Contractors who clean shops, warehouses and hospital corridors can't find enough people for the night shift. They need an autonomous floor scrubber dryer that wets, scrubs and dries hard floors on taught routes, then returns to a dock to charge, fill and drain. Our own brand will sell it through dealers, whose fitters look after it with ordinary tools. Cleaners must change scrubbing tools and suction blades without any. It is a premium product: reliability and low upkeep count for more than purchase price.

It works on wet floors with detergent and oil traces, among people. It must stop for them, and staff must be able to stop it, push it when dead and guide it by hand.

The dock exists. Its charging pads stand 762 mm above the floor, 82 mm either side of centre, with water couplings at the same height, 28 mm either side. Its head enters the machine's front by about 120 mm. The mouth of its drain funnel is 400 mm high, 122 mm to the machine's left. Detergent comes in 5 L cans, 120 × 188 × 260 mm.

| Target | Value |
|---|---|
| Volume | 1,000 a year |
| Length × width × height | at most 1,200 × 850 × 1,300 mm |
| Dry mass with batteries | at most 260 kg |
| Scrubbed width | at least 520 mm |
| Theoretical area rate | at least 2,000 m²/h |
| Clean and dirty water tanks | 55 L each |
| Supply and run time | 24 V; 4 h at a mean 1,080 W |
| Recharge | within 6 h |
| Ramp, working, tanks full | 5% |
| Turning round | within 1.6 m |
| Life | 5,000 h |
| Safety | IEC 63327 |

The designer's answer:

**Loads from the brief**

1. **Full weight.** I plan for 236 kg dry. Both tanks and the can add 115 kg, so the frame carries 351 kg, or 3,440 N.
2. **Push on the ramp.** 172 N for 5%, 69 N for rolling at 2% and about 56 N of blade drag make 297 N.

**Moving 351 kg on a wet floor**

3. **Two driven wheels behind, one castor ahead.** With the centre of mass an estimated 190 mm ahead of the axle, and the castor's contact 476 mm ahead, the castor carries 3,440 × 190/476 = 1,370 N and the rear wheels 2,070 N. A single steered drive wheel in front would grip with 0.2 × 1,370 = 274 N on a wet floor, less than the 297 N needed. The rear pair grips with 414 N. It also turns the machine about the axle's centre.
4. **Drive.** Each 200 mm wheel needs 297 × 0.1/2 = 15 N m. A 280 W, 3,000 rpm motor gives 0.89 N m. Two 17:85 spur stages make 25:1, and at 92% efficiency 20 N m reaches the wheel. At 115 rpm it runs 4.3 km/h. At the 45 N m peak the slow pinion's teeth see 847/(11.5 × 1.25 × 0.3) = 196 MPa, so the gears are hardened 42CrMo4.
5. **Wheel axle, C45.** The wheel's 1,035 N acts 41 mm outside the shoulder where 25 mm steps to 20 mm: 54 MPa in bending, 135 MPa with 2.5 for the notch; C45 bears about 250 MPa in fatigue. Outboard overhang raises the 6005 bearing's load to 2,670 N, about 10,000 h. The 6003 behind it reaches about 8,000 h, before gear forces.
6. **Brakes.** Each motor has a spring brake, so lost power stops the machine. One lever draws two wires to release both for pushing, and a safety switch then keeps the power contactor open. A latching stop button on the lid opens it too. Guided by hand, the machine drives only while a rear grip is held.

**Scrubbing 520 mm in a short machine**

7. **Two staggered 290 mm disc brushes.** They occupy 366 mm of length. One 520 mm disc would add 154 mm to the 1,090 mm machine and break the length limit. Two discs abreast would leave a dry stripe between them. Set 283 mm apart across and 76 mm along, they overlap by 7 mm in track, clear each other by 3 mm and scrub 573 mm.
8. **Brush drive.** At an estimated 135 N on each brush, friction 0.5 and 125 mm mean radius, a brush needs 8.4 N m. The 300 W worm gear motors give 12 N m at 175 rpm, on their own bearings.
9. **Deck lift.** Parallel links 135 mm long keep the deck level through 75 mm. The bristles land after 60 mm; the other 15 mm follows their wear. Lifting an estimated 24 kg against two springs takes (235 × 0.130 + 2 × 203 × 0.031)/0.0865 = 500 N at the rocker's lever, and the side wipers that the deck lifts add about 30 N, against the actuator's 750 N. The actuator's tail rides in a slot, so the landed deck follows the floor.
10. **Brush change.** A moulded coupling snaps onto a bead under the hub. The dropped brush is 58 mm high and slides out under the raised wiper carrier, which is 61 mm up, pushing its rubber lip aside.

**Picking the water up in turns**

11. **Trailing V-shaped squeegee.** It swings ±12° on a bushed pivot and spans 756 mm, well beyond the brushes. A rigidly mounted bar would stand askew to its own path in bends, by about 10° at 1.5 m radius. Side wipers steer water inward. The bar's knobs sit in open forks, so a snagged bar slips off.
12. **Blades** are NBR, which stands oil. The suction blades hang under thumb screws.

**Water, power and frame**

13. **Tanks one behind the other.** Clean water stands in front and dirty water behind, so weight moves back onto the drive wheels during work and hardly to one side. A vacuum of 0.2 bar pulls about 4.5 kN on the dirty tank's front wall, so flutes and two welded stays brace it; the wall's creep must be calculated before release. The clean tank's level probe hangs from a well in the tank's top, where one that feels the water along its rod would read only to about 50 L. This one measures the pressure at its foot, so the dock can fill to 55 L by it. For filling by hand, a line cut into either side of the translucent tank shows 55 L once a door is open. The detergent can fits a niche of 132 × 204 × 271 mm in the dirty tank.
14. **Batteries low in a steel tub.** Two 24 V, 90 Ah packs lie in drawers that pull out behind. Pumps and valve hang under the floor, away from them.
15. **Castor and its mount.** I size them for 2,200 N: 1,370 N at rest, 351 × 2 × 0.45/0.476 = 660 N more when braking at 2 m/s², with the centre of mass an estimated 0.45 m up, and 3,440 × 0.05 × 0.45/0.476 = 163 N more down a 5% ramp. That makes 224 kg, too much for a 150 kg castor, and if it broke, the machine would pitch forward. So the castor is rated for 250 kg. Its wheel is 40 mm wide and swivels about 4 mm clear of the right brush. A bridge, cross web and gussets take the load back to the tub's walls.
16. **Seeing people.** Two safety scanners at opposite corners look out between the guard, 135 mm high, and the shells, which start at 181 mm. Cameras, ultrasonic sensors and a tilted scanner cover low and overhanging things. The stopping distance on a wet floor must still be worked out to set the scanners' fields.
17. **Dock.** Four hinged flaps hide the contacts. The dock's head pushes them open. Pads and couplings match its positions, about 120 mm inside the front; the drain spout ends 14 mm above its funnel.

**Making 1,000 a year**

- Shells, doors, lid and tanks: rotationally moulded HDPE, 4 mm for covers and 6 mm for tanks. Tools stay cheap for large hollow bodies; the shapes need even walls and round edges.
- Front panel, step cover, console, rear cover: injection moulded ABS, 3 mm, because between them they need bosses, sunk screw seats and accurate lens seats. Their walls have draft.
- Frame, deck and guard: S235 sheet, laser cut, bent, welded and powder coated. Tabs in slots locate most of the frame's plates; pivot holes are reamed after welding.
- Squeegee: aluminium and stainless sheet, drawn bare; beside stainless and wet with detergent, the aluminium still needs a coating.
- Gear cases: die-cast A380, drafted 1.5°, with bearing seats bored afterwards.
- Shafts and gears: turned; teeth hobbed and hardened; shaft seats and the larger gears' bores ground.
- Skirts and blades: die-cut rubber.
- Bought: motors, actuators, wheels, castors, brushes, packs, pumps, turbine, sensors and controllers.

**Cables and hoses**

- Power runs low in the tub, then up the rear bulkhead to the controllers. Loops at deck and lid pay out as these move.
- At the controllers and switchgear each cable has a keyed socket of its own.
- The 40 mm suction connection feeds a hose up the rear to the dirty tank; fresh water goes through pump and valve to both brushes.

**Assembly and service**

1. Weld and coat the frame; press in bushes.
2. Fit step cover, corner scanners, both lifts and the pumps.
3. Build the gearboxes with both shafts in mesh; bolt on drives and wheels.
4. Add guard, wipers, castor, deck and squeegee.
5. Fit front bulkhead, sensors and panel; hang the side shells.
6. Lower in the shelf with the dirty tank; add the rear bulkhead with controls and turbine.
7. Slide in the drawers, close the rear, stand the fresh tank on its pegs, hang doors and lid.

For service, the fresh tank lifts out, and behind the rear cover each drawer is held by one screw.

**Check against the brief**

| Target | Verdict |
|---|---|
| Size | met: 1,090 × 771 × 1,178 mm of 1,200 × 850 × 1,300 mm, over drain plug, skirt screws and beacon |
| Dry mass | not shown: 236 kg planned against 260 kg; all pieces' masses must be summed, then the machine weighed |
| Scrubbed width | met: 573 mm against 520 mm, straight ahead; in tight left turns a stripe of up to 3 mm opens between the brushes |
| Area rate | met: 0.573 × 4,340 = 2,490 m²/h, against 2,000 |
| Tanks | missed in use: both hold about 56 L to the brim and the clean tank can be filled to 55 L, but the dirty tank's float switch trips at 51 L |
| Run time | to be tested: 24 × 180/1,080 = 4.0 h when new, no reserve; packs fade with age, so larger ones must go in before release |
| Recharge | to be tested: 180/36 = 5 h plus taper; the larger packs will need a stronger charger |
| Ramp | to be tested: 15 of 20 N m before the brushes' drag; grip assumed, less what deck and squeegee take off the wheels, to be worked out first |
| Turning | met: 1.45 m circle over the front skirt, within 1.6 m |
| Tool-free changes | met: brushes snap off by hand, suction blades have thumb screws |
| Life, IEC 63327 | to be tested, once gear forces on the axle bearings and the life of motors and turbine are known |
| Cost | not costed |

Weak spots, which I accept unless a change is named:

- The dirty tank's float switch trips at 51 L, so a full clean tank can't always be recovered in one run. Before release the dirty tank must grow taller, and lid, bulkheads and covers with it, until the switch trips no sooner than at 55 L; 4 L on its 0.126 m² take 32 of the 1,300 − 1,178 = 122 mm of free height. Inlet and float shut-off must rise with the switch. The model still has the shorter tank.
- At least 75 mm beside a right-hand wall stays unscrubbed, and more on the left.
- With every motor at its rating the packs last at most 2.4 h.
- At full swing the squeegee's tips pass the wipers by only an estimated 4 mm.
- The side wipers' blades still need a key.
- Before any machine goes out among people, the castor's mount and the estimated centre of mass must be checked for braking downhill.

design.py (build123d, millimetres) builds the pieces and their assembly, and ends with product, the parts list, where each made piece names the folder of its shop programs. Its other words: bodies: what moves as one, the first standing still; joins: how the copies of a body hold; joints: a tree, each at 0 in the pose drawn; stops: copies that meet at the end of a range; loops: pins that close a linkage; couples: gears, screws, belts and cables; followers: pushed along until they touch; rolls: how it runs on the floor; springs: their two ends; cables: drawn only; order: each copy with the way it comes from, and how far; show: about six seconds of the product at work; along: threaded on before the wire is fixed; carries: the load of its use; yearly: how many are made in a year; spec: the ratings, loads, sizes and flows of such a product; drives: what moves each axis. Part 1 of 6:

FILE: design.py
"""Autonomous floor scrubber dryer with two disc brushes: 24 V, 2 x 55 L. x to its left, -y ahead, y = 0 under the drive axle."""
import math
from functools import cache

from build123d import *

SIDES = (1, -1)  # left, right
X, Y, Z = Vector(1, 0, 0), Vector(0, 1, 0), Vector(0, 0, 1)
CUT = Mode.SUBTRACT


# ---------------------------------------------------------------- modelling helpers
def block(x0, x1, y0, y1, z0, z1):
    x0, x1 = sorted((x0, x1))
    return Solid.make_box(x1 - x0, y1 - y0, z1 - z0, Plane((x0, y0, z0)))


def rod(d, start, way, length):
    return Solid.make_cylinder(d / 2, length, Plane(start, z_dir=way))


def cone(d0, d1, start, way, length):
    return Solid.make_cone(d0 / 2, d1 / 2, length, Plane(start, z_dir=way))


def at(point, way=Z, across=None):
    """A place whose z axis points that way."""
    return Location(Plane(point, x_dir=across, z_dir=way))


def polar(r, angle, centre=(0, 0)):
    return centre[0] + r * math.cos(math.radians(angle)), centre[1] + r * math.sin(math.radians(angle))


def ring_of(r, count, first=0, centre=(0, 0)):
    return [polar(r, first + 360 * k / count, centre) for k in range(count)]


def both_sides(half):
    """A half outline, and its mirror image about u = 0."""
    return [*half, *((-p[0], *p[1:]) for p in reversed(half) if p[0])]


def path(points, closed=True, radius=0):
    """Lines through (u, v) or (u, v, corner radius)."""
    spots, edges, corners = [Vector(p[0], p[1]) for p in points], [], []
    for k, p in enumerate(spots):
        r = points[k][2] if len(points[k]) > 2 else radius
        if r <= 0 or not closed and k in (0, len(spots) - 1):
            corners.append((p, p))
            continue
        a, b = (spots[k - 1] - p).normalized(), (spots[(k + 1) % len(spots)] - p).normalized()
        half = math.radians(a.get_angle(b)) / 2
        corners.append((p + a * (r / math.tan(half)), p + (a + b).normalized() * (r / math.sin(half) - r), p + b * (r / math.tan(half))))
    for k, corner in enumerate(corners):
        if len(corner) == 3:
            edges.append(Edge.make_three_point_arc(*corner))
        ahead = corners[(k + 1) % len(corners)][0]
        if (closed or k < len(corners) - 1) and (ahead - corner[-1]).length > 1e-5:
            edges.append(Edge.make_line(corner[-1], ahead))
    return Wire(edges)


def outline(points, radius=0):
    turning = sum(a[0] * b[1] - a[1] * b[0] for a, b in zip(points, [*points[1:], points[0]]))
    return Face(path(points if turning > 0 else points[::-1], radius=radius))


def oblong(u0, u1, v0, v1, radius=0):
    return outline([(u0, v0), (u1, v0), (u1, v1), (u0, v1)], radius)


def slot(u, v, length, width, angle=0):
    return oblong(-length / 2, length / 2, -width / 2, width / 2, width / 2).moved(Pos(u, v) * Rot(0, 0, angle))


def disc(u, v, d):
    return Face(Wire.make_circle(d / 2, Plane((u, v, 0))))


def grown(points, by):
    """The polygon with every side moved out by that much."""
    hand = math.copysign(1, sum(a[0] * b[1] - a[1] * b[0] for a, b in zip(points, [*points[1:], points[0]])))
    out = []
    for a, p, b in zip([points[-1], *points], points, [*points[1:], points[0]]):
        m, n = (Vector(q[1] - o[1], o[0] - q[0]).normalized() * hand for o, q in ((a, p), (p, b)))
        shift = (m + n) * (by / (1 + m.dot(n)))
        out.append((p[0] + shift.X, p[1] + shift.Y, *(max(r + by * hand * math.copysign(1, m.cross(n).Z), 0.3) for r in p[2:])))
    return out


PLAN, SIDE, FRONT = Plane.XY, Plane.YZ, Plane.XZ  # outlines in (x, y), (y, z) and (x, z)


def prism(face, plane, start, end):
    """The face, drawn on the plane, from start to end along the third axis."""
    way = Y if plane is FRONT else plane.z_dir
    return Solid.extrude(face.moved(Pos(way * start) * Location(plane)), way * (end - start))


def tapered(plane, *levels):
    """Ruled through (face, place along the third axis) levels."""
    way = Y if plane is FRONT else plane.z_dir
    return Solid.make_loft([face.outer_wire().moved(Pos(way * w) * Location(plane)) for face, w in levels], ruled=True)


def turned(profile):
    """(radius, z) revolved about z."""
    return Solid.revolve(outline(profile).moved(Location(FRONT)), 360, Axis.Z)


def faceted(room, facets=(), inset=0, twin=False, heart=None, stock=None):
    """The room (x0, x1, y0, y1, z0, z1) cut back to facets of three points each, all moved in by inset. twin: the facets stand on both sides of x = 0."""
    body = block(*(v + inset * way for v, way in zip(room, (1, -1) * 3)))
    body = body if stock is None else (stock & body).solid()
    heart = Vector(heart) if heart else block(*room).center()
    for facet in [*facets, *([(-x, y, z) for x, y, z in f] for f in facets if twin and f[0][1:] != f[1][1:])]:
        p, q, r = map(Vector, facet)
        inward = (q - p).cross(r - p).normalized()
        inward *= math.copysign(1, inward.dot(heart - p))
        body = body.split(Plane(p + inward * inset, z_dir=inward), Keep.TOP)
    return body


def upright(a, b):
    """The vertical facet through two points in plan."""
    return (*a, 0), (*b, 0), (*a, 100)


def across(a, b):
    """The facet along x through two points (y, z)."""
    return (-100, *a), (100, *a), (100, *b)


def one(shape):
    return max(shape.solids(), key=lambda s: s.volume).clean()


def blended(core, radius):
    """The body that stands that much round a sharp core: every outside edge comes out with this radius."""
    return core.offset_3d(None, radius, kind=Kind.ARC).fix()


def mirrored(shape):
    with BuildPart() as twin:
        add(mirror(shape, about=Plane.YZ, mode=Mode.PRIVATE))
    return twin.part


def way_of(place):
    return Plane(place).z_dir


def flipped(place, side):
    """The same place on that side of the machine."""
    p = Plane(place)
    return at(*(Vector(side * v.X, v.Y, v.Z) for v in (p.origin, p.z_dir)), Vector(p.x_dir.X, side * p.x_dir.Y, side * p.x_dir.Z))


def twins(*places):
    return [flipped(p, s) for s in SIDES for p in places]


def on_facet(facet, outward, along, x=None, y=None, z=None):
    """The place on a facet that has the two coordinates given; its z axis stands out of the facet, its x axis runs along."""
    p, q, r = map(Vector, facet)
    n = (q - p).cross(r - p).normalized()
    n *= math.copysign(1, n.dot(Vector(outward)))
    known = Vector(*(v or 0 for v in (x, y, z)))
    free = Vector(*(float(v is None) for v in (x, y, z)))
    return at(known + free * (n.dot(p - known) / n.dot(free)), n, Vector(along) - n * n.dot(Vector(along)))


def drilled(holes):
    """Cutters for rows of (places, diameter, depth)."""
    return [rod(d, p.position + way_of(p) * 2, -way_of(p), depth + 2) for places, d, depth in holes for p in places]


def turned_about(point, centre, angle):
    return tuple(Vector(*centre) + (Vector(*point) - Vector(*centre)).rotate(Axis.Z, angle))[:2]


def beside(points, by):
    """The open line of (u, v[, radius]) moved that far to its left."""
    spots, out = [Vector(p[0], p[1]) for p in points], []
    lefts = [Z.cross(b - a).normalized() for a, b in zip(spots, spots[1:])]
    for p, m, n, given in zip(spots, [lefts[0], *lefts], [*lefts, lefts[-1]], points):
        q = p + (m + n) * (by / (1 + m.dot(n)))
        out.append((q.X, q.Y, *(r - by * math.copysign(1, m.cross(n).Z) for r in given[2:])))
    return out


def bent(points, t, plane, start, end, radius=None):
    """A bent sheet: one face runs through the points, the metal lies to their left; bends without a radius of their own get this one inside."""
    line = [points[0]]
    for a, p, b in zip(points, points[1:], points[2:]):
        to_left = (p[0] - a[0]) * (b[1] - p[1]) > (p[1] - a[1]) * (b[0] - p[0])
        line.append(p if len(p) > 2 else (*p, (radius or t) + t * to_left))
    line.append(points[-1])
    return prism(outline([*line, *beside(line, t)[::-1]]), plane, start, end)


# ---------------------------------------------------------------- sizes: the skin
ROTO_WALL, EDGE = 4, 7  # rotationally moulded covers: wall and edge radius
PANEL_WALL, PANEL_EDGE = 3, 5  # injection moulded panels
BACK_X, WALL_X, FLARE_X = 218, 290, 368  # side shell: inner face, side wall, wheel cover
SHELL_Z, KNEE_Y, WALL_END = 181, -356, 270
STEP_X, RISER_Y, CHIN_Z, STEP_END = 246, -542, 420, -530  # the black step between the two feet
NOSE_Y, SEAM_Y = -690, -500
CHEEK = [(186, NOSE_Y), (236, -670), (WALL_X, KNEE_Y)]
WALL_FACETS = [upright(*CHEEK[:2]), upright(*CHEEK[1:]),
               ((186, NOSE_Y, 812), (236, -670, 796), (192, -670, 850)),
               ((192, -670, 850), (212, -495, 930), (241, -636, 834)),
               ((WALL_X, KNEE_Y, 934), (WALL_X, 141, 982), (216, 141, 1018))]
CHIN_FACETS = [((186, NOSE_Y, 500), (236, -670, 512), (200, -660, 462)), ((200, -660, 462), (240, -650, 462), (249, RISER_Y, CHIN_Z)),
               ((240, -648, 497), (253, RISER_Y, CHIN_Z), (275, -447, 436))]
WAIST_FACET = upright((250, RISER_Y), (WALL_X, -340))
FLARE_FACETS = [upright((248, -656), (303, -649)), upright((303, -649), (FLARE_X, -563)), upright((FLARE_X, 281), (WALL_X, 296)),
                ((248, RISER_Y, 323), (248, -656, 270), (FLARE_X, -563, 284)),
                ((FLARE_X, -563, 276), (FLARE_X, -437, 300), (255, -535, 324)),
                ((FLARE_X, -312, 315), (FLARE_X, 277, 370), (WALL_X, 267, 396))]
FLARE_TAIL = [(226, 100), (229, 255), (327, 435), (420, 435), (420, 100)]
ARCH = [(-491, 100), (-491, 249), (-430, 283), (-158, 290), (-113, 227), (-109, 100)]
ARCH_BEVEL = [((FLARE_X, -115, 305), (FLARE_X, -51, 224), (322, -113, 227)), ((FLARE_X, -51, 224), (FLARE_X, -46, 181), (322, -113, 227)),
              ((FLARE_X, -430, 283), (FLARE_X, -115, 305), (322, -158, 290))]
WHEEL_BAY_X, WHEEL_BAY_Z = 304, 262
SHOULDER_FACE = ((WALL_X, 183, 986), (WALL_X, 262, 712), (362, 246, 884))
JAMB, JAMB_TOP, JAMB_GAP = ((183, 986), (262, 712)), 1011, 0.5  # where the shoulder meets the shell
SHOULDER_REAR = ((172, 1104), (338, 872))
SHOULDER_FACETS = [((WALL_X, 262, 712), (347, 270, 795), (WALL_X, 330, 790)), ((347, 270, 795), (365, 246, 884), (325, 330, 870)),
                   ((365, 246, 884), (350, 208, 982), (325, 330, 870)), ((350, 208, 982), (257, 124, 1108), (318, 250, 1005)),
                   across(*SHOULDER_REAR), across((338, 850), (280, 715))]
HORN_UNDER = across((112, 1050), (208, 1001))
SHOULDER_Z = 1106
HINGE_Y = 179  # the door's rear jamb
DOOR = [(-416, 1100), (-416, 602, 26), (-220, 600, 26), (-206, 447, 24), (HINGE_Y, 489, 30), (HINGE_Y, 844, 80), (141, 990), (141, 1100)]
DOOR_GAP, DOOR_X = 4, 231
LATCH = (-368, 746, 803, 254)  # its notch in the door: rear end, bottom, top, floor
LID_AXIS_Y = -20  # the lid's crown is a dome about this upright axis
LID_CROWN = [(0, 1133), (326, 1116), (630, 976)]
LID_BROW = 568  # its radius at the underside, from where it is undercut at 45 degrees
LID_SIDE = ((300, -351, 1007), (306, 105, 1044), (245, -90, 1121))
LID_UNDER = ((-352, 985), (100, 1025))
LID_FACETS = [LID_SIDE, ((300, -351, 1007), (219, -574, 1004), (238, -410, 1088)),
              ((300, -351, 1007), (306, 105, 1044), (289, -353, 985)), ((300, -351, 1007), (219, -574, 1004), (289, -353, 985)),
              across(*LID_UNDER), across((-110, 1131), (150, 1111)), across((150, 1111), (192, 1078))]
LID_Z, LID_END, LID_TAIL_X, LID_NOTCH_Y = 982, 190, 152, 106
PAD_Z, PAD_END = 1082, -346
PAD_FRONT = ((-598, 1014), (-551, PAD_Z))
PAD_FACETS = [across(*PAD_FRONT), ((59, -598, 1014), (56, -551, PAD_Z), (98, -470, PAD_Z))]
POCKET_FACETS = [((76, -480, PAD_Z), (68, PAD_END, PAD_Z), (84, PAD_END, 1116)), across((PAD_END - 8, PAD_Z), (PAD_END + 4, 1116))]
SIDE_BADGE, FRONT_BADGE, BADGE_SINK = (188, 82), (52, 52), 2.5
PANEL_SIDE = upright((184, NOSE_Y), (BACK_X - 3, SEAM_Y))
PANEL_FACETS = [PANEL_SIDE, across((NOSE_Y, 812), (-676, 843)), across((-676, 843), (-600, 882)), across((NOSE_Y, 498), (-660, 460)),
                across((-660, 460), (RISER_Y, CHIN_Z + 2))]
NOSE_FACETS = [across((NOSE_Y + 2, 806), (-684, 844)), across((-684, 844), (-664, 869)), across((-664, 869), (-540, 936)),
               ((53, NOSE_Y, 830), (66, -620, 900), (76, -620, 868))]
BROW_FRONT = ((91, -627, 893), (190, -599, 909), (105, -627, 873))
BROW_FACETS = [PANEL_SIDE, BROW_FRONT, ((70, -630, 903), (200, -594, 928), (100, -530, 939)), ((64, -630, 900), (60, -630, 860), (58, -500, 950))]
POST_FACETS = [PANEL_SIDE, across((-552, 940), (-540, 977)), across((-540, 975), (-440, 979)), upright((188, -560), (184, -440))]
RAMP_FACETS = [across((-612, 905), (-545, 952)), across((-545, 952), (-440, 956)), upright((74, -620), (70, -440)), upright((116, -620), (122, -440))]
TERRACE_FACETS = [across((-532, 935), (-526, 953)), across((-526, 953), (-440, 956))]  # between ramp and post
BEZEL, BEZEL_OPENING, BEZEL_T = [(50, 6, 8), (54, 118, 2)], [(40, 118, 2), (38, 31, 4), (29, 20, 4)], 1.5  # it frames the top scanner
RECESS_FLOOR = ((-633, 668), (-657, 460))
LEDGE_FACETS = [upright((168, NOSE_Y), (162, -670)), across((NOSE_Y, 806), (-670, 763))]
RECESS_FACETS = [upright((170, NOSE_Y), (146, -636)), across((-670, 686), (-633, 667)), across(*RECESS_FLOOR)]
FLAP_WINDOW = [(108, 714), (132, 742), (132, 768), (106, 800)]
TROUGH = [(34, 878), (46, 893), (50, 1000)]
CAMERA_SLOTS = [(0, 613, 94, 30, 90), (0, 484, 126, 31, 0)]  # x, z, length, width, angle
CAP_AT, CAP_D, CAP_HOLE, CAP_FINGER = (116, 567), 66, 50, (10, 2, 0.3)  # a finger's width, slit and catch
STEP_FRONT, STEP_Z = -656, 187
STEP_FACETS = [upright((STEP_X - 2, STEP_FRONT), (STEP_X, SEAM_Y)), across((STEP_FRONT, STEP_Z + 2), (SEAM_Y, STEP_Z - 1))]
STEP_RIM = [(STEP_END, 600), (STEP_END, 234), (-572, 226), (-579, 150), (0, 150), (0, 600)]  # it clears the frame
STEP_TOP = ((STEP_FRONT, 268), (RISER_Y, 321))
LAMP_BAY = [(213, 254), (200, 219), (96, 219), (88, 236)]
LAMP_SINK = 5
LENS = [(-51, 10), (-42, -10), (42, -10), (51, 10)]
REAR_Y, CONSOLE_Z, CONSOLE_X = 268, 800, 214
REAR_UNDER = ((REAR_Y, 232), (342, 270))
DISPLAY_SLOPE = ((198, 1064), (362, 940))
WELL_SLOPE = ((198, 1030), (345, 890))

# ---------------------------------------------------------------- sizes: what sits in the skin
PILOT, INSERT_HOLE, TRIM_HOLE, SONAR_D = 3.3, 9, 6, 16  # for 4.2 mm thread-forming screws, M6 and M4 rivet nuts, ultrasonic sensors
NUT4, NUT5, NUT6, STUD_D = 5.4, 6.4, 8.7, 5  # holes for self-clinching nuts M4, M5 and M6, and studs M5
BARB = 0.4  # how far a snap catches
SOCKET_H, SOCKET_DEPTH, SOCKET_WALL = 3, 5, 1.5  # the sockets of the bought units
CHEEK_SONAR = at((240, -594, 791), X)
ARCH_SONAR = on_facet(ARCH_BEVEL[1], X, Z, y=-96, z=203)
FRONT_SONARS = twins(at((130, RISER_Y + 6, 350), -Y))
SIDE_CAMERA = (90, 30)
SHOULDER_EYE = on_facet(SHOULDER_FACE, -Y, (0, -79, 274), x=327, z=922) * Pos(0, 0, -JAMB_GAP)
INLAY_AT = on_facet(across(*SHOULDER_REAR), Y, X, x=266, z=975)
INLAY_T = 3
INLAY = [(-40, -100), (-10, -100), (40, -10), (46, 50), (36, 105), (-40, 105)]
REAR_LAMP_AT = INLAY_AT * Pos(20, 32, INLAY_T) * Rot(0, 0, 86)
INLAY_SCREWS = {s: [flipped(p, s) for p in (INLAY_AT * Pos(-24, -82, INLAY_T), INLAY_AT * Pos(-24, 88, INLAY_T))] for s in SIDES}
SHELL_PORTS, SHOULDER_PORTS = [at((BACK_X - 1, -508, 370), -X)], [at((BACK_X, 243, 852), -X), REAR_LAMP_AT * Pos(0, 0, -INLAY_T)]  # cable ways
DOOR_AXIS, DOOR_HINGE_Z, DOOR_HINGE_H = (WALL_X + 1, HINGE_Y - DOOR_GAP / 2), (591, 798), 62
LEAF_T = 1.9
DOOR_HINGE_SCREWS = {s: [[at((s * (WALL_X - 22), DOOR_AXIS[1] + w * (DOOR_GAP / 2 - LEAF_T), z + dz), -Y * w) for z in DOOR_HINGE_Z for dz in (-20, 20)]
                         for w in (1, -1)] for s in SIDES}
LATCH_Z, LATCH_BOLT_X, LATCH_THROW = (LATCH[1] + LATCH[2]) / 2, 262, 9
LATCH_KEEP = at((LATCH_BOLT_X, DOOR[0][0], LATCH_Z), Y)
LATCH_HOLES = [(-26.5, 15), (-26.5, -15)]
LATCH_SCREWS = twins(*(at((LATCH[3] + 2, LATCH[0] + y, LATCH_Z + z), X) for y, z in LATCH_HOLES))
FRONT_BADGE_AT = on_facet(across(*PAD_FRONT), -Y, X, x=0, z=1046) * Pos(0, 0, -BADGE_SINK)
SIDE_BADGES = twins(on_facet(LID_SIDE, X, (6, 456, 37), y=-196, z=1066) * Pos(0, 0, -BADGE_SINK))
PEG_D, BADGE_T = 4, 2
SIDE_PEGS, FRONT_PEGS = [(-70, 0), (70, 0)], [(-14, 0), (14, 0)]
BADGE_PEGS = [p * Pos(*u) for places, pegs in ((SIDE_BADGES, SIDE_PEGS), ([FRONT_BADGE_AT], FRONT_PEGS)) for p in places for u in pegs]
LID_PLUGS = twins(*(on_facet(LID_FACETS[5], Z, X, x=x, y=y) for x, y in ((113, -66), (82, 48))))
BEACON_PLATE_T = 2
STOP_AT, BEACON_AT = (at((0, y, PAD_Z + BEACON_PLATE_T), Z, X) for y in (-500, -400))
BEACON_PLATE_SCREWS = twins(at((14, -533, PAD_Z + BEACON_PLATE_T)), at((33, -367, PAD_Z + BEACON_PLATE_T)))
BEACON_BOLTS = ring_of(17, 3, 90)
BEACON_SCREWS = [BEACON_AT * at((*p, -BEACON_PLATE_T), -Z) for p in BEACON_BOLTS]
LID_HINGE, LID_OPEN = (146, 1088), 75  # y, z; degrees
LID_FRAME_AT, LID_FRAME_T = on_facet(across(*LID_UNDER), Z, X, x=0, y=0), 3  # a plate under the lid shuts the dirty tank and carries the hinges
LID_FRAME_SCREWS = twins(*(LID_FRAME_AT * at((x, y, -LID_FRAME_T), -Z) for x, y in ((196, -135), (196, 70), (120, 99), (120, 166))))
EAR_X, LID_PEG_D, LID_PEG_R = LID_TAIL_X + LID_FRAME_T, 6, 13
LID_PEGS = twins(*(at((EAR_X, LID_HINGE[0] + s * LID_PEG_R, LID_HINGE[1]), X) for s in SIDES))
LID_PORT = on_facet(across(*LID_UNDER), -Z, X, x=0, y=156)
UPPER_LAMPS = twins(on_facet(BROW_FRONT, -Y, (99, 28, 16), x=141, z=894))
LOWER_LAMPS = twins(at((146, STEP_FRONT + LAMP_SINK, 238), -Y, X))
CAP_PLACE = at((CAP_AT[0], -638, CAP_AT[1]), -Y, X)
SPOUT_AT, SPOUT_D = at((122, -618, 414), -Z, X), 50
CARRIER_Y, CARRIER_T = -590, 3  # the sensor carrier's front face
PANEL_SCREWS = twins(at((120, CARRIER_Y + CARRIER_T, 640), Y), at((60, CARRIER_Y + CARRIER_T, 530), Y))
PANEL_BOSSES, BOSS_D, BOSS_HOLE, BOSS_TAPER = (45, 57.5) * 2, 11.6, 8, 0.02
FRAME_T, NOSE_PLATE_Y = 3, -575
PANEL_TOP_SCREWS = twins(on_facet(TERRACE_FACETS[1], Z, X, x=164, y=-512))
BEZEL_AT = on_facet(NOSE_FACETS[2], Z, X, x=0, y=-664)
STEP_SCREWS = twins(at((56, NOSE_PLATE_Y + FRAME_T, 245), Y), at((224, NOSE_PLATE_Y + FRAME_T, 212), Y))
CONSOLE_SCREWS = twins(at((190, REAR_Y + PANEL_WALL, 835), Y))
REAR_SCREWS = twins(*(at((190, REAR_Y + PANEL_WALL, z), Y) for z in (505, 745)))
DISPLAY_AT = on_facet(across(*DISPLAY_SLOPE), Z, -X, x=0, y=279)
DISPLAY = (256, 184, 7)
DISPLAY_SCREWS = [DISPLAY_AT * Pos(u, v, -PANEL_WALL) * Rot(180, 0, 0) for u in (-100, 100) for v in (-60, 60)]
GRIP_SPAN, GRIP_FOOT, WELL_AT = 140, 9, on_facet(across(*WELL_SLOPE), Z, X, x=0, y=274)
GRIPS, GRIP_LEAD = [WELL_AT * Pos(s * 186, 0) * Rot(0, 0, 90) for s in SIDES], 12 - GRIP_SPAN / 2
GRIP_WAYS = [g * Pos(GRIP_LEAD, 0) for g in GRIPS]  # for the leads of the hold-to-run switches
GRIP_SCREWS = [g * Pos(u * GRIP_SPAN / 2, 0, GRIP_FOOT) for g in GRIPS for u in (1, -1)]
EXHAUST_AT = on_facet(across(*REAR_UNDER), -Z, X, x=-125, y=303)
COVER_Y, DRAIN_X, DRAIN_Z, DRAIN_D = 342, -140, 511, 44  # the dirty tank's spigot, for a 44 mm drain hose
CLIP_AT, CUFF_D, CUFF_OUT = at((DRAIN_X, COVER_Y, 745), Y, X), 52, 32  # the hose's plugged end is parked on the rear cover
MAIN_SWITCH_AT = at((-95, 372, 885), Y, X)
FLAP_PIVOT, FLAP_KNEE, FLAP_TIP, FLAP_T, FLAP_W, FLAP_ROD = (-670, 806), (-646, 763), (-654, 720), 2.5, 65.4, 5
FLAP_PITCH, FLAP_EAR_X, FLAP_OPEN = 66, 132.3, 80
FLAP_LEAN = (Vector(*FLAP_KNEE) - Vector(*FLAP_TIP)).normalized()
FLAP_STOP = tuple(Vector(*FLAP_TIP) + FLAP_LEAN * 4 + Z.cross(FLAP_LEAN) * (FLAP_ROD / 2 + 0.02))[:2]
FLAP_BACK = [turned_about(p, FLAP_PIVOT, FLAP_OPEN) for p in beside([FLAP_KNEE, FLAP_TIP], FLAP_T)]  # an open flap's upper face
# The flaps swing through a window in the carrier, and stop on their bracket's lower edge; the contacts lie in a pocket behind their sweep
DOCK_WINDOW = (722, on_facet(across(*FLAP_BACK), Z, X, x=0, y=CARRIER_Y - FRAME_T).position.Z)
FLAP_SCREWS = twins(*(at((x, CARRIER_Y - FRAME_T, 835), -Y) for x in (110, 50)))
CONTACT_Y, DOCK_BACK, DOCK_Z, DOCK_X, COUPLING_X = -567, -545, (712, 826), 140, 28
CONTACT_SCREWS = twins(at((DOCK_X + 8, CARRIER_Y, sum(DOCK_Z) / 2), -Y))
DOCK_SOCKET, DOCK_RINSE, DOCK_FILL = (at((x, -556, z), way, X) for x, z, way in ((110, DOCK_Z[0] - 3, -Z), (-120, DOCK_Z[0] - 12, -Z), (COUPLING_X, DOCK_Z[1] + 12, Z)))
CAMERA_Y, CAMERA_HOLES = -607, 45
CAMERAS = [at((x, CAMERA_Y, z), -Y, X) * Rot(0, 0, turn) for x, z, _, _, turn in CAMERA_SLOTS]
CAMERA_SCREWS = [c * Pos(u * CAMERA_HOLES / 2, 0, CAMERA_Y - CARRIER_Y - CARRIER_T) * Rot(180, 0, 0) for c in CAMERAS for u in (1, -1)]
LENS_DEPTH, LAMP_BOARD, LAMP_HOLES = 10, (76, 12), 66
LAMPS = UPPER_LAMPS + LOWER_LAMPS
LAMP_SCREWS = [p * Pos(u * LAMP_HOLES / 2, 0, -LENS_DEPTH - 1.6) * Rot(180, 0, 0) for p in LAMPS for u in (1, -1)]
VISOR, VISOR_X = [(-500, 976), (-611, 976), (-676, 923)], (46, 67)
VISOR_SCREWS, TOP_SCANNER_SCREWS = (twins(at((x, y, VISOR[0][1]))) for x, y in ((45, -515), (22, -572)))

# ---------------------------------------------------------------- sizes: guard and frame
FLOOR_Z, TUB_TOP, TUB_Y, TUB_LIP = 270, 470, (NOSE_PLATE_Y + FRAME_T, 255), 188
PLATE_X, PLATE_T, CASTOR_Y = 195, 4, -512  # the axle plates; the castor's swivel
FLOOR_TOP, SHELF_TOP = FLOOR_Z + FRAME_T, TUB_TOP + PLATE_T
FRONT_WALL_Y, REAR_WALL_Y, BAR_Z, EAR_Z = -494, 128, 974, 1043  # the two bulkheads
REAR_FACE = REAR_WALL_Y + FRAME_T
SHELL_SCREWS = {s: [at((s * (BACK_X - FRAME_T), y, z), -X * s) for y, z in ((-440, 400), (-60, 380), (210, 430), (-470, 560), (-470, 850), (225, 590),
    (212, 760))] for s in SIDES}
HUNG, HANG_LIFT = 5, 12  # the first five are studs that drop into keyholes, so a shell comes off from outside
SHOULDER_SCREWS = {s: [at((s * (BACK_X - FRAME_T), y, z), -X * s) for y, z in ((251, 822), (234, 884))] for s in SIDES}
FRONT_WALL_SCREWS = twins(at((150, -511, FLOOR_TOP + FRAME_T)))
CARRIER_X = 165
CARRIER_SCREWS = twins(*(at((184, FRONT_WALL_Y + FRAME_T, z), Y) for z in (500, 820)))
SHELF_SCREWS = twins(*(at((200, y, SHELF_TOP + FRAME_T)) for y in (150, 195, 242)))  # through the rear bulkhead's feet and the shelf into the tub
WEB_Y, WEB_Z, GUSSET_END, BRIDGE_X = CASTOR_Y + 35, 200, -290, 72  # web and gussets carry the castor's load back to the tub's walls
TENON, TENON_PLAY = (20, 2.5), 0.15  # every plate that is welded on edge stands in slots
TENONS = {"Axle plate": (-140, 40, 225), "Gusset": (-545, -320), "Hanger": (-116, -79), "Castor bridge": (-555, -497), "Cradle plate": (50, 82),
          "Castor web": (-110, 110), "Deck post": (-263,), "Yoke cheek": (157,)}
GUARD_Z, GUARD_LOW, GUARD_FRONT, GUARD_X, GUARD_CORNER, GUARD_INNER, RAIL_X = 135, 62, -644, 376, 68, -548, 303
CORNER = [(GUARD_X - GUARD_CORNER, GUARD_FRONT), (GUARD_X, GUARD_FRONT + GUARD_CORNER)]
CORNER_WAY = Vector(1, -1, 0).normalized()
GUARD_SCREWS = twins(*(at((x, -559, GUARD_Z - FRAME_T), -Z) for x in (120, 225)))
OUTRIGGER_Y, OUTRIGGER_Z = 94, (146, 258)
OUTRIGGER_SCREWS = twins(*(at((RAIL_X, 114, z), X) for z in (156, 171)))
SKIRT_T, STRIP_T, SKIRT_Z, STRIP_Z, SKIRT_X, SKIRT_END, SKIRT_SCREW_Z = 4, 2, (7, 134), 59, 325, -398, 103
CLAMP_T = SKIRT_T + STRIP_T
corner_spot = lambda along, z: at(Vector(*CORNER[0], z) + Vector(1, 1, 0).normalized() * along + CORNER_WAY * CLAMP_T, CORNER_WAY, Z)
side_spot = lambda y, z: at((GUARD_X + CLAMP_T, y, z), X, Z)
FRONT_SKIRT_SCREWS = [at((x, GUARD_FRONT - CLAMP_T, SKIRT_SCREW_Z), -Y) for x in (-219, 0, 219)]
CORNER_SKIRT_SCREWS = twins(corner_spot(52, SKIRT_SCREW_Z), side_spot(-446, SKIRT_SCREW_Z))
SKIRT_RIVETS = twins(corner_spot(32, 94), side_spot(-531, 94), side_spot(-424, 94))
TAB = (26, 24, 8.5)
TABS = [at((-218, -611, GUARD_Z), Z, X), *(at((x, y, GUARD_Z - FRAME_T), -Z, X) for x, y in ((-198, -620), (-322, -196)))]
TAB_SCREWS = [t * Pos(0, 0, -FRAME_T) * Rot(180, 0, 0) for t in TABS]
ARCH_X, ARCH_HINGE = RAIL_X - FRAME_T, (RAIL_X, -278, 210)  # outer face of the arch plates; x, y, z of the flap's hinge
ARCH_PLATE = [(-277, 148), (-277, 283), (-162, 285), (-142, 258), (-60, 258), (-60, 148)]
ARCH_FLAP = [(-279, 182), (-279, 282), (-428, 279), (-485, 247), (-485, 182)]
ARCH_SCREWS = twins(*(at((RAIL_X, y, 163), X) for y in (-190, -85)))
ARCH_LEAF, ARCH_HINGE_H, ARCH_HOLES = 1.5, 60, (-23, 23)
ARCH_HINGE_SCREWS = twins(*(at((ARCH_X + ARCH_LEAF, ARCH_HINGE[1] + dy, ARCH_HINGE[2] + dz), X) for dy in (10, -10) for dz in ARCH_HOLES))
SCANNERS = [Pos(299, -568, 0), Pos(-299, 266, 10) * Rot(0, 0, 180)]  # front left, rear right: both beams pass between guard and shells
SCANNER_FEET = [(-100, 18, 200), (-100, 48, 200)]
SCANNER_SOCKETS = {"signal": at((-79, 20, 225), Z, X), "data": at((-79, 44, 225), Z, X)}  # supply with safety outputs; Ethernet
SCANNER_SCREWS = [s * at((x - PLATE_T, y, z), -X) for s in SCANNERS for x, y, z in SCANNER_FEET]

# ---------------------------------------------------------------- sizes: castor and drive
CASTOR_TRAIL, CASTOR_D, CASTOR_W = 36, 100, 40
CASTOR_SCREWS = twins(*(at((54, CASTOR_Y + dy, GUARD_Z - 5), -Z) for dy in (-22, 22)))
WHEEL_D, WHEEL_W, TREAD, AXLE_Z = 200, 82, 17, 100
PINION_TEETH, GEAR_TEETH, FAST_MODULE, SLOW_MODULE, BACKLASH = 17, 85, 1, 1.25, 0.1  # two stages of 5 : 1
CASE_DEPTH, LID_DEPTH, CASE_WALL, LUG_D, CASE_DRAFT = 35, 14, 4, 13, 0.026
LAY_ANGLE, MOTOR_ANGLE = 60, -46
LAY = polar(SLOW_MODULE * (PINION_TEETH + GEAR_TEETH) / 2, LAY_ANGLE)  # gearbox frame: z along the axle, 0 at the joint face
MOTOR = polar(FAST_MODULE * (PINION_TEETH + GEAR_TEETH) / 2, MOTOR_ANGLE, LAY)
CASE_ROUNDS = [((0, 0), 61), (MOTOR, 47), (LAY, 50)]
LID_LUGS, FOOT_LUGS, DOWEL_LUGS = [(-62, 13), (20, 106), (85, 72), (68, -37)], [(-24, -59), (24, -59)], [(-25, 71), (117, 20)]
EAR_T, LUG_CORE = 6, 4.6
GEARBOXES = [Rot(0, 0, turn) * at((PLATE_X - CASE_DEPTH, 0, AXLE_Z), X, Y) for turn in (0, 180)]
in_gearboxes = lambda spots, z, way=Z: [g * at((*p, z), way, X) for g in GEARBOXES for p in spots]
SPIGOT_D, SPIGOT_END, SEAL_SEAT, SEAL_LIP = 56, 45, 43.5, 32  # the seal is pressed in from inside, up to a lip
OUTER_BEARING, INNER_BEARING, LAY_BEARING, AXLE_SEAL = (25, 47, 12), (17, 35, 10), (10, 26, 8), (25, 40, 7)
OUTER_SEAT, INNER_SEAT = 24, -1  # where the bearings begin
END_FLOAT, LID_PAD, LEAD_IN = 1.2, 2, 0.5  # the lid's bearings float on wave springs
AXLE_STEPS = [(17, -11, -1), (22, -1, 0), (30, 0, 2), (25, 2, 46), (20, 46, 127)]  # diameter, from, to
GEAR_SEAT, WHEEL_SEAT = AXLE_STEPS[3:]
LAY_STEPS = [(10, -9, -1), (14, -1, 9), (SLOW_MODULE * (PINION_TEETH + 2), 9, 23), (13, 23, 24), (10, 24, 32)]
AXLE_RAMPS, LAY_RAMPS = {GEAR_SEAT[2]: -2}, {LAY_STEPS[1][1]: 1}  # lead-ins at the steps that seal, bearing and gears pass: place, length
SLOW_GEAR_Z, FAST_GEAR_Z, PINION_Z, PINION_BORE = (11, 24), (1, 9), (0, 10), 8
KEY, GEAR_KEY, WHEEL_KEY = 6, (3, 23), (59, 115)  # DIN 6885, 6 x 6
SHAFT_FLAT, BOND_GAP = 3, 0.03  # the pinion sits on a flat, in retaining compound
GRINDING = 0.1  # stock a side
KEY_DEPTH, KEYWAY, KEYWAY_DEPTH, PRESS = 3.5, KEY + 0.05, 2.8, 0.05  # hub keyways are D10
MOTOR_L, MOTOR_PILOT, MOTOR_BOLTS = 182, 30, ring_of(24, 4, 20, MOTOR)
LID_SCREWS = in_gearboxes(LID_LUGS, -LID_DEPTH, -Z)
CROSS_SCREWS = in_gearboxes(FOOT_LUGS, -LID_DEPTH - FRAME_T, -Z)
GEARBOX_SCREWS = in_gearboxes([*LID_LUGS, *FOOT_LUGS], CASE_DEPTH + PLATE_T)
MOTOR_SCREWS = in_gearboxes(MOTOR_BOLTS, CASE_WALL - LID_DEPTH)
CROSS_Z, CROSS_W = 23, 72
LEVER_ANGLE, LEVER_THROW, LEVER_LENGTH, LEVER_STOP = 134, 15, 156, 19  # the brake release
LEVER_AT, LEVER_EYES = Pos(0, 0, CROSS_Z + FRAME_T) * Rot(0, 0, LEVER_ANGLE), ring_of(29, 2, -32)  # the wires leave the eyes along the motors' axes
BRAKE_Z, BRAKE_ARM, BRAKE_ANGLE = -126, 90, 245  # along the motor; its release arm slants down to the lever
BRAKE_TIP = Pos(*polar(BRAKE_ARM, BRAKE_ANGLE), BRAKE_Z)
MOTOR_SOCKETS = {"motor": at((0, 43, BRAKE_Z), Y, X), "signal": at((0, 0, -MOTOR_L - SOCKET_H), -Z, X)}  # motor with brake; encoder
LEVER_FLAG, LEVER_SWITCH = 50, (30, 20, 13)  # the switch sees the lever's flag only while the brakes are on
LEVER_SWITCH_AT = Pos(LEVER_FLAG + 2, 0, CROSS_Z + FRAME_T)
SWITCH_SCREWS, SWITCH_SOCKET = [LEVER_SWITCH_AT * Pos(u, 0, LEVER_SWITCH[2]) for u in (11, 23)], at((LEVER_SWITCH[0] + 3, 0, LEVER_SWITCH[2] / 2), X)

# ---------------------------------------------------------------- sizes: brush deck, drawn raised
DECK_LIFT, DECK_Z, DECK_T = 75, 140, 6  # the bristles land after 60; the rest is for their wear
DECK_FLOAT, SQUEEGEE_FLOAT = 16, 44  # each actuator's tail rides in a slot, so deck and squeegee follow the floor once they have landed
BRUSHES = [Pos(-165, -343, DECK_Z), Pos(118, -267, DECK_Z) * Rot(0, 0, 180)]  # right, left; z = 0 is the deck's underside
BRUSH_D, BLOCK_Z, BRISTLE, STAR_Z, RIB_Z, STAR_WALL, STAR_TEETH, HUB_D, HUB_TOP = 290, -40, 40, -47, -52, 2.5, 20, 84, -8
BRUSH_STUDS, CAP_SEAT, CAP_END = ring_of(37, 6), -53, -62
BEAD_R, BEAD_Z, FINGERS, FINGER_T, CATCH = 28, -59, 12, 1.2, 0.6  # the brush hangs on the cap's bead by a ring of fingers, and pulls off with about 60 N
BRUSH_BOLTS, COUPLING_BOLTS, NOZZLE_AT = [(u, v) for u in (-33, 33) for v in (-33, 30)], ring_of(89, 6, 9), (0, 54)
BRUSH_KEY, BRUSH_SOCKET = (-42, -12), at((48, 25, 65), X, Z)
on_brushes = lambda spots, z, way=-Z: [b * at((*p, z), way, X) for b in BRUSHES for p in spots]
LINK_T, LINK_W, PIVOT_D, PIVOT_GRIP, BUSH_D, BUSH_FLANGE, LINK_GAP = 4, 20, 8, 6, 10, 1.5, 1.8
DECK_LINK, DECK_PIVOT_Y, DECK_PIVOT_Z, DECK_LEVER = 135, -140, (160, 215), 90
DECK_SWING = math.degrees(math.asin(DECK_LIFT / 2 / DECK_LINK))
DECK_HANG = [polar(DECK_LINK, 180 - DECK_SWING, (DECK_PIVOT_Y, z)) for z in DECK_PIVOT_Z]
LEVER_TIP = polar(DECK_LEVER, 90 - DECK_SWING, (DECK_PIVOT_Y, DECK_PIVOT_Z[1]))
PIN_HOLE = PIVOT_D + 0.3  # in plates that are welded on singly
ROCKER_D, EYE_W, ACTUATOR_SHUT, ACTUATOR_STROKE = 18, 40, 175, 50
LEVER_X, CRADLE_X = EYE_W / 2 + 1, EYE_W / 2 + 0.7  # the pin clamps the levers, and slides in the cradle
DECK_TAIL = (LEVER_TIP[0] + ACTUATOR_SHUT, LEVER_TIP[1])
LIFTER_Y, LIFTER_W, LIFTER_X = -233, 26, 288  # the deck's arms that lift the side wipers
SCALE, SCALE_AT = (28, 70, 3), at((266, -286, 141), X, Y)  # brush wear is read on it against the rail
SCALE_TICKS, TICK = [(v, 12 if v % 10 else 18) for v in range(-30, 31, 5)], (1, 0.4)  # place, length; width, depth
ACTUATOR_SOCKET = at((0, 39, 11), -Z, X)
link_x = lambda plate: plate - LINK_GAP - LINK_T  # a link lies inside its plate, and carries the next plate inside it
pivots = lambda plate, spots: twins(*(at((plate - LINK_GAP + PIVOT_GRIP, *p), X) for p in spots))

# ---------------------------------------------------------------- sizes: side wipers and squeegee, drawn raised
BLADE_BEND, WIPER_BEND, BLADE_SET = 3, 0.9, 6  # the blades reach this far below the floor, and are laid over by it; slots let them down further
WIPER_DROP, WIPER_Z, WIPER_PIN_Z, WIPER_GUIDE_X, WIPER_GUIDE_Y, BLADE_T = 40, (61, 118), 110, 349, (-288, -41), 3  # a dropped brush slides out under carrier and guides
WIPER_X = WIPER_GUIDE_X + 0.5
WIPER_LINE = [(WIPER_X + FRAME_T, -380), (WIPER_X + FRAME_T, -15, 12), (327, 20)]  # its tail ends ahead of the swinging squeegee's rollers
WIPER_PINS = twins(*(at((WIPER_X - 4, y, WIPER_PIN_Z), -X) for y in WIPER_GUIDE_Y))
WIPER_GUIDE_SCREWS = twins(*(at((328, y + dy, GUARD_Z)) for y in WIPER_GUIDE_Y for dy in (-12, 12)))
WIPER_SCREWS = twins(*(at((WIPER_X + FRAME_T + BLADE_T + STRIP_T, y, 90), X) for y in (-330, -204, -75)))
SQUEEGEE_DROP, SQUEEGEE_RISE, SQUEEGEE_SWING = 28, 2, 12  # the tips lie just behind wheels and wipers, and would meet them beyond this swing
HANGER_X, SQUEEGEE_LINK, SQUEEGEE_PIVOT_Y, SQUEEGEE_PIVOT_Z = 40, 245, -105, (213, 249)
CHEEK_Y = SQUEEGEE_PIVOT_Y + SQUEEGEE_LINK
SPRING_ARM, POST_L = 90, 30  # tension springs pull the upper links down
SQUEEGEE_SPRING, DECK_SPRING = (16, 2.2, 30, 90), (18, 2.8, 24, 95)  # outside, wire, coils, free length
SPRING_ROWS = [(HANGER_X, 1, (SQUEEGEE_PIVOT_Y - 17, 184), (SQUEEGEE_PIVOT_Y + SPRING_ARM, SQUEEGEE_PIVOT_Z[1])),
               # Plate, side, post on the plate, post on the link
               *((PLATE_X, s, (DECK_PIVOT_Y + 22, DECK_PIVOT_Z[0]), polar(SPRING_ARM, 180 - DECK_SWING, (DECK_PIVOT_Y, DECK_PIVOT_Z[1]))) for s in SIDES)]
SPRING_POSTS = [at((s * (x + POST_L), *p), X * s) for plate, s, a, b in SPRING_ROWS for x, p in ((plate + PLATE_T, a), (plate - LINK_GAP, b))]
SPRING_ENDS = [[Vector(s * (plate + 19), *p) + (Vector(0, *q) - Vector(0, *p)).normalized() * PIVOT_D / 2 for p, q in ((a, b), (b, a))] for plate, s, a,
               b in SPRING_ROWS]
SPRING_FITTED = [(b - a).length for a, b in SPRING_ENDS]
SQUEEGEE_EYE = (CHEEK_Y, 165)
SQUEEGEE_TAIL = (CHEEK_Y, SQUEEGEE_EYE[1] + ACTUATOR_SHUT + SQUEEGEE_RISE)
BAR_TOP, BAR_T, SWING_Y, SWING_STOP, SWING_BUSH = 104, 8, 146, 40, (52, 20, 12.2)
YOKE_Z, SWING_PLAY = BAR_TOP + PLATE_T + 3, 0.5  # end play between the bush's flange and the yoke
REAR_RAIL = [(-378, 138), (-322, 199, 20), (0, 316, 110), (322, 199, 20), (378, 138)]  # its rear face
FRONT_RAIL = [(-350, 140), (-316, 177, 20), (-80, 262, 60), (80, 262, 60), (316, 177, 20), (350, 140)]  # its front face
RAIL_Z, BLADE_Z, STRAP_Z = (58, BAR_TOP - BAR_T), (SQUEEGEE_DROP - BLADE_BEND, 95), (64, 94)
BAR = [(95, 205, 10), (110, 240, 10), (317, 169, 10), (352, 131, 4), (384, 133, 4), (328, 208, 20), (0, 330, 110)]
TIP_PLATE, TIP_TOP = [(292, 184, 6), (322, 104, 12), (347, 102, 12), (382, 130, 12), (382, 196, 12), (300, 212, 6)], BAR_TOP + PLATE_T
STUB_AT, STUB_D, STUB_Z = (0, 285.5), 40, (SQUEEGEE_DROP + 14, BAR_TOP + 50)  # for a 40 mm hose; it sucks 14 above the floor
ROLLERS = twins(*(at((x, y, TIP_TOP)) for x, y in ((336, 117), (364, 142), (365, 182))))  # the middle one's screw pegs the tip plate to the bar
KNOBS, TIP_KNOBS = twins(at((55, 226, BAR_TOP + PLATE_T))), twins(at((310, 191, TIP_TOP)))  # they hold the bar; the tip plates
END_BLOCK, TIP_WAY = (35, 20, 45), (Vector(*FRONT_RAIL[5]) - Vector(*FRONT_RAIL[4][:2])).normalized()  # it hangs on the tip plate, and holds the front strap's end
END_BLOCKS = twins(at(Vector(*FRONT_RAIL[4][:2], BAR_TOP) + TIP_WAY * 28 + TIP_WAY.cross(Z) * (BLADE_T + STRIP_T + END_BLOCK[1] / 2), Z, TIP_WAY))
END_BLOCK_SCREWS = [p * Pos(0, 0, PLATE_T) for p in END_BLOCKS]
TAIL_CASTORS = [Pos(s * 216, 304, 0) for s in SIDES]
TAIL_TRAIL, TAIL_D, TAIL_ARM, TAIL_SPLAY, STEM_TOP = 22, 50, (70, 32), 13, 132  # each stem screws 6 up or down in its arm to set the blades, and a nut locks it
ACTUATOR_PINS = [at((25, *p), X) for p in (LEVER_TIP, DECK_TAIL, SQUEEGEE_TAIL)]


def along_rail(a, b, shares, out, z):
    a, b = Vector(*a[:2], z), Vector(*b[:2], z)
    way = Z.cross(b - a).normalized() * math.copysign(1, out)
    return twins(*(at(a + (b - a) * s + way * abs(out), way, Z) for s in shares))


REAR_BLADE_SCREWS = along_rail(*REAR_RAIL[2:4], (0.2, 0.48, 0.9), BLADE_T + STRIP_T, 80)

FRONT_BLADE_SCREWS = along_rail(*FRONT_RAIL[3:5], (0.15, 0.85), -BLADE_T - STRIP_T, 80)
WIPER_BUFFERS = along_rail(*WIPER_LINE[1:], (0.65,), FRAME_T, 84)

# ---------------------------------------------------------------- sizes: tanks, supply and controls
TANK_X, DIRTY_X, TANK_WALL, TANK_EDGE = 210, 226, 6, 15  # the dirty tank is wider: it stands between the doors
FRESH_Y, FRESH_TOP, DIRTY_Y = (-487, -187), 975, (-184, 124)
STAY_X, STAY_Z, STAY_D, STAY_WALL = (-33, 50), 740, 25, 3.5  # flutes, and two pipes welded in between them, bear the vacuum
FLUTE_R, FLUTE_IN = 16, 4
FLUTES = [*((x, DIRTY_Y[0] + FLUTE_IN) for x in (-140, *STAY_X, 140)), *((x, DIRTY_Y[1] - FLUTE_IN) for x in STAY_X), (FLUTE_IN - DIRTY_X, -30)]
STAY_Y = (DIRTY_Y[0] + 10, DIRTY_Y[1] - 10)
SEAL_T, SEAL_DRAWN = 13, 15.8  # the seal is 20 high when free, as the tank's height varies by 5; it is drawn partly squeezed
DIRTY_TOP = [(y, z - LID_FRAME_T - SEAL_T) for y, z in LID_UNDER]
NICHE = (94, -80, 745)  # for the detergent can: x, y, top
WELL = (112, -400, 915)  # the fresh tank's couplings stand in a well at its top: x, rear end, floor
FILL_LINE = (-340, -240, 957, 959)  # it marks 55 L on both sides of the fresh tank, 1 deep: y, z
HATCH, HATCH_X, FILLER_D = (142, 200, 30), (99, -99), 110  # a bridge between the two hatches ties their rims
HATCH_AT, FILLER_AT = on_facet(across(*DIRTY_TOP), Z, X, x=0, y=-30), at((0, -320, FRESH_TOP), Z, X)
HATCHES = [HATCH_AT * Pos(x, 0) for x in HATCH_X]
TANK_SCREWS = [[at((x, y, TUB_TOP), -Z) for x, y in spots] for spots in ([(s * 160, y) for s in SIDES for y in (-440, -240)],
    [(110, -125), (-110, -110), (45, 30), (-110, 45)])]
FITTING_D, SPIN_BOSS, WASHER_T, WASHER_FREE = 20, (26, 36, 4), 1.6, 2  # every fitting screws into a spin-welded boss (spigot, flange, its thickness) on a flat seal
TANK_PORTS = [[at((x, -440, WELL[2]), Z, -Y) for x in (-COUPLING_X, COUPLING_X, -78)],
              [at((0, -20, SHELF_TOP), -Z, Y), at((0, -100, SHELF_TOP), -Z, -Y), at((-170, DIRTY_Y[1], 950), Y, X)]]  # fresh, dirty
DIP_AT, FILL_AT, LEVEL_AT, OUTLET_AT, RINSE_AT, FLOAT_AT = (p * Pos(0, 0, SPIN_BOSS[2] + WASHER_T) for p in sum(TANK_PORTS, []))
HOSE_TAIL, DIP, DRAIN_END = Pos(36, 0, 24), 434, at((DRAIN_X, 172, DRAIN_Z), Y, X)
TURBINE_AT, INLET_AT = (at((x, REAR_FACE, z), Y, X) for x, z in ((-95, 870), (130, 965)))
PIPE_D, GROMMET_D, PIPE_IN, PIPE_SET = 42, 50, 30, 5  # turbine and elbow slide in their screws' slots to meet the tank's grommets
EXHAUST = TURBINE_AT * at((57, 10, 28), (0, 1, 1), X) * Pos(0, 0, 85)  # the turbine's outlet
TURBINE_FOOT, INLET_HOLES = 80, [(-37, 0), (37, 0)]
TURBINE_SCREWS = [TURBINE_AT * Pos(*p, 3) for p in ring_of(TURBINE_FOOT, 3, 90)]
INLET_SCREWS = [INLET_AT * Pos(*p, 3) for p in INLET_HOLES]
BASKET, BASKET_FOOT, BASKET_DRAFT = (96, 104, 203), 8, 0.053
BASKET_AT = Pos(140, 48, NICHE[2] + TANK_WALL + BASKET_FOOT + BASKET[2]) * Rot(0, 180, 0)  # z = 0 is its rim
DRAWER_T, DRAWER_RIM, DRAWER_FINGER, DRAWER_Y = 2, 22, (11, 12), (-488, TUB_Y[1])  # each pack slides out at the rear once the plugs at the tub's mouth are drawn
DRAWER_TOP, BATTERY_X, BATTERY_Y = FLOOR_TOP + DRAWER_T, 123, -235
BATTERY, BATTERIES = (170, 440, 181), [Pos(s * BATTERY_X, BATTERY_Y, DRAWER_TOP) for s in SIDES]
DRAWER_W = BATTERY[0] + 4 * DRAWER_T
BATTERY_GLAND = at((55, BATTERY[1] / 2 + 10, BATTERY[2] - 20), Y)
DRAWER_SCREWS = twins(at((BATTERY_X, 241, DRAWER_TOP)))
STRAP_NUTS = [b * Pos(0, v * (BATTERY[1] / 2 + 17), 2) for b in BATTERIES for v in (1, -1)]
on_drawer = lambda x, y: at((x, y, DRAWER_TOP), Z, X)
under_floor = lambda x, y: at((x, y, FLOOR_Z), -Z, X)  # all that is wet hangs under the tub, outside the battery bay
on_wall = lambda x, z: at((x, REAR_FACE, z), Y, X)
UNITS = {"Water pump": (under_floor(-115, 195), (120, 70, 70)), "Water valve": (under_floor(-107, 75), (60, 40, 60)),
         "Dosing pump": (under_floor(143, 212), (70, 40, 55)), "Drain pump": (under_floor(120, 150), (120, 70, 70)),
         "Charger": (on_drawer(123, 150), (130, 66, 120)), "Contactor": (on_drawer(-81, 128), (54, 110, 110)), "Fuse box": (on_drawer(-165, 128), (54, 110, 150)),
         "Computer": (on_wall(-100, 710), (150, 120, 55)), "Safety controller": (on_wall(-100, 594), (170, 80, 45)), "Converter": (on_wall(62, 885), (120, 44, 30)),
         "Drive controller": (on_wall(100, 660), (150, 90, 45)), "Brush controller": (on_wall(100, 558), (150, 90, 45)),
         "Sensor hub": (at((0, FRONT_WALL_Y, 645), -Y, X), (230, 60, 24))}  # place, size
WET_UNITS, DRAWER_UNITS, WALL_UNITS = list(UNITS)[:4], (list(UNITS)[4:5], list(UNITS)[5:7]), list(UNITS)[7:12]
# The keyed mouths; pack: SB120, power: SB50, data: RJ45 or USB, signal: M8
PLUGS = {"pack": (46, 21), "power": (36, 16), "motor": (22, 12), "actuator": (17, 8), "supply": (14, 9), "data": (12, 11), "signal": (8, 8)}
FOOT_T = 3
each = lambda kind, *names: dict.fromkeys(names, kind)
SOCKETS = {  # one cable to each
    "Charger": each("power", "out", "dock"),
    "Contactor": {"coil": "signal", "board": "supply", **each("power", "drive", "brush"), "feed": "pack"},
    "Fuse box": {"switch": "signal", **each("supply", "converter", "safety", "hub"), "charger": "power", **each("pack", "left pack", "right pack", "contactor")},
    "Computer": {**each("data", "right camera", "display", "left camera", "scanner", "hub"), **each("signal", "float", "flow", "CAN", "board"), "supply": "supply"},
    "Safety controller": {**each("signal", "right grip", "computer", "button", "beacon", "left grip", "drive", "brush", "rear scanner", "front scanner", "coil",
                                 "lever", "right encoder", "left encoder"), "supply": "supply"},
    "Converter": each("supply", "out", "in"),
    "Drive controller": {"CAN": "signal", **each("motor", "right", "left"), "supply": "power"},
    "Brush controller": {"CAN": "signal", **each("actuator", "squeegee", "deck"), **each("motor", "right", "left", "turbine"), "supply": "power"},
    "Sensor hub": {**each("signal", *(f"right {k}" for k in range(5)), "level"), **each("data", "top scanner", "upright camera", "computer", "level camera", "scanner"),
                   "supply": "supply", **each("signal", *(f"left {k}" for k in reversed(range(5))))},
    "Water pump": {"supply": "supply", "flow": "signal"}, **each({"supply": "supply"}, *WET_UNITS[1:])}
PORTS = {"Water pump": {"in": (0, 1, 14), "out": (1, 1, 10)}, "Water valve": {"in": (0, -1, 10), "dosing": (1, -1, 4), "right": (0, 1, 8), "left": (1, 1, 8)},
         "Dosing pump": {"in": (1, -1, 4), "out": (0, -1, 4)}, "Drain pump": {"in": (0, -1, 14), "out": (1, 1, 14)}}  # first or second along the head; ahead or behind; hose
TAILS = {14: (11, 8.4), 10: (8, 5), 8: (7, 4.5), 4: (3, 1.8)}  # outside and bore of the tails for hoses 10 x 14, 7 x 10, 6 x 8 and 2.5 x 4


def socket(name, key):
    """The floor of a unit's socket. They stand in a row along one edge; on the drawers, in a column that faces the rear."""
    (place, (length, width, height)), keys, upright_row = UNITS[name], list(SOCKETS[name]), name in sum(DRAWER_UNITS, [])
    long, wide = zip(*(PLUGS[kind] for kind in SOCKETS[name].values()))
    gap = ((height if upright_row else length) - 4 - sum(wide)) / len(keys)
    k = keys.index(key)
    along = 2 + sum(wide[:k]) + wide[k] / 2 + (k + 0.5) * gap
    if name in WET_UNITS:
        side = PORTS[name]["out"][1] if name == "Drain pump" else -1
        return place * at((0.3 * length * (1 - 2 * k), side * (width / 2 - 3 * (1 - k) + SOCKET_H), height / 2), Y * side, X)  # on the motor; on the head
    return place * (at((0, width / 2 + SOCKET_H, height - along), Y, X) if upright_row else at((along - length / 2, (width - max(long)) / 2 - 3, height + SOCKET_H), Z, Y))
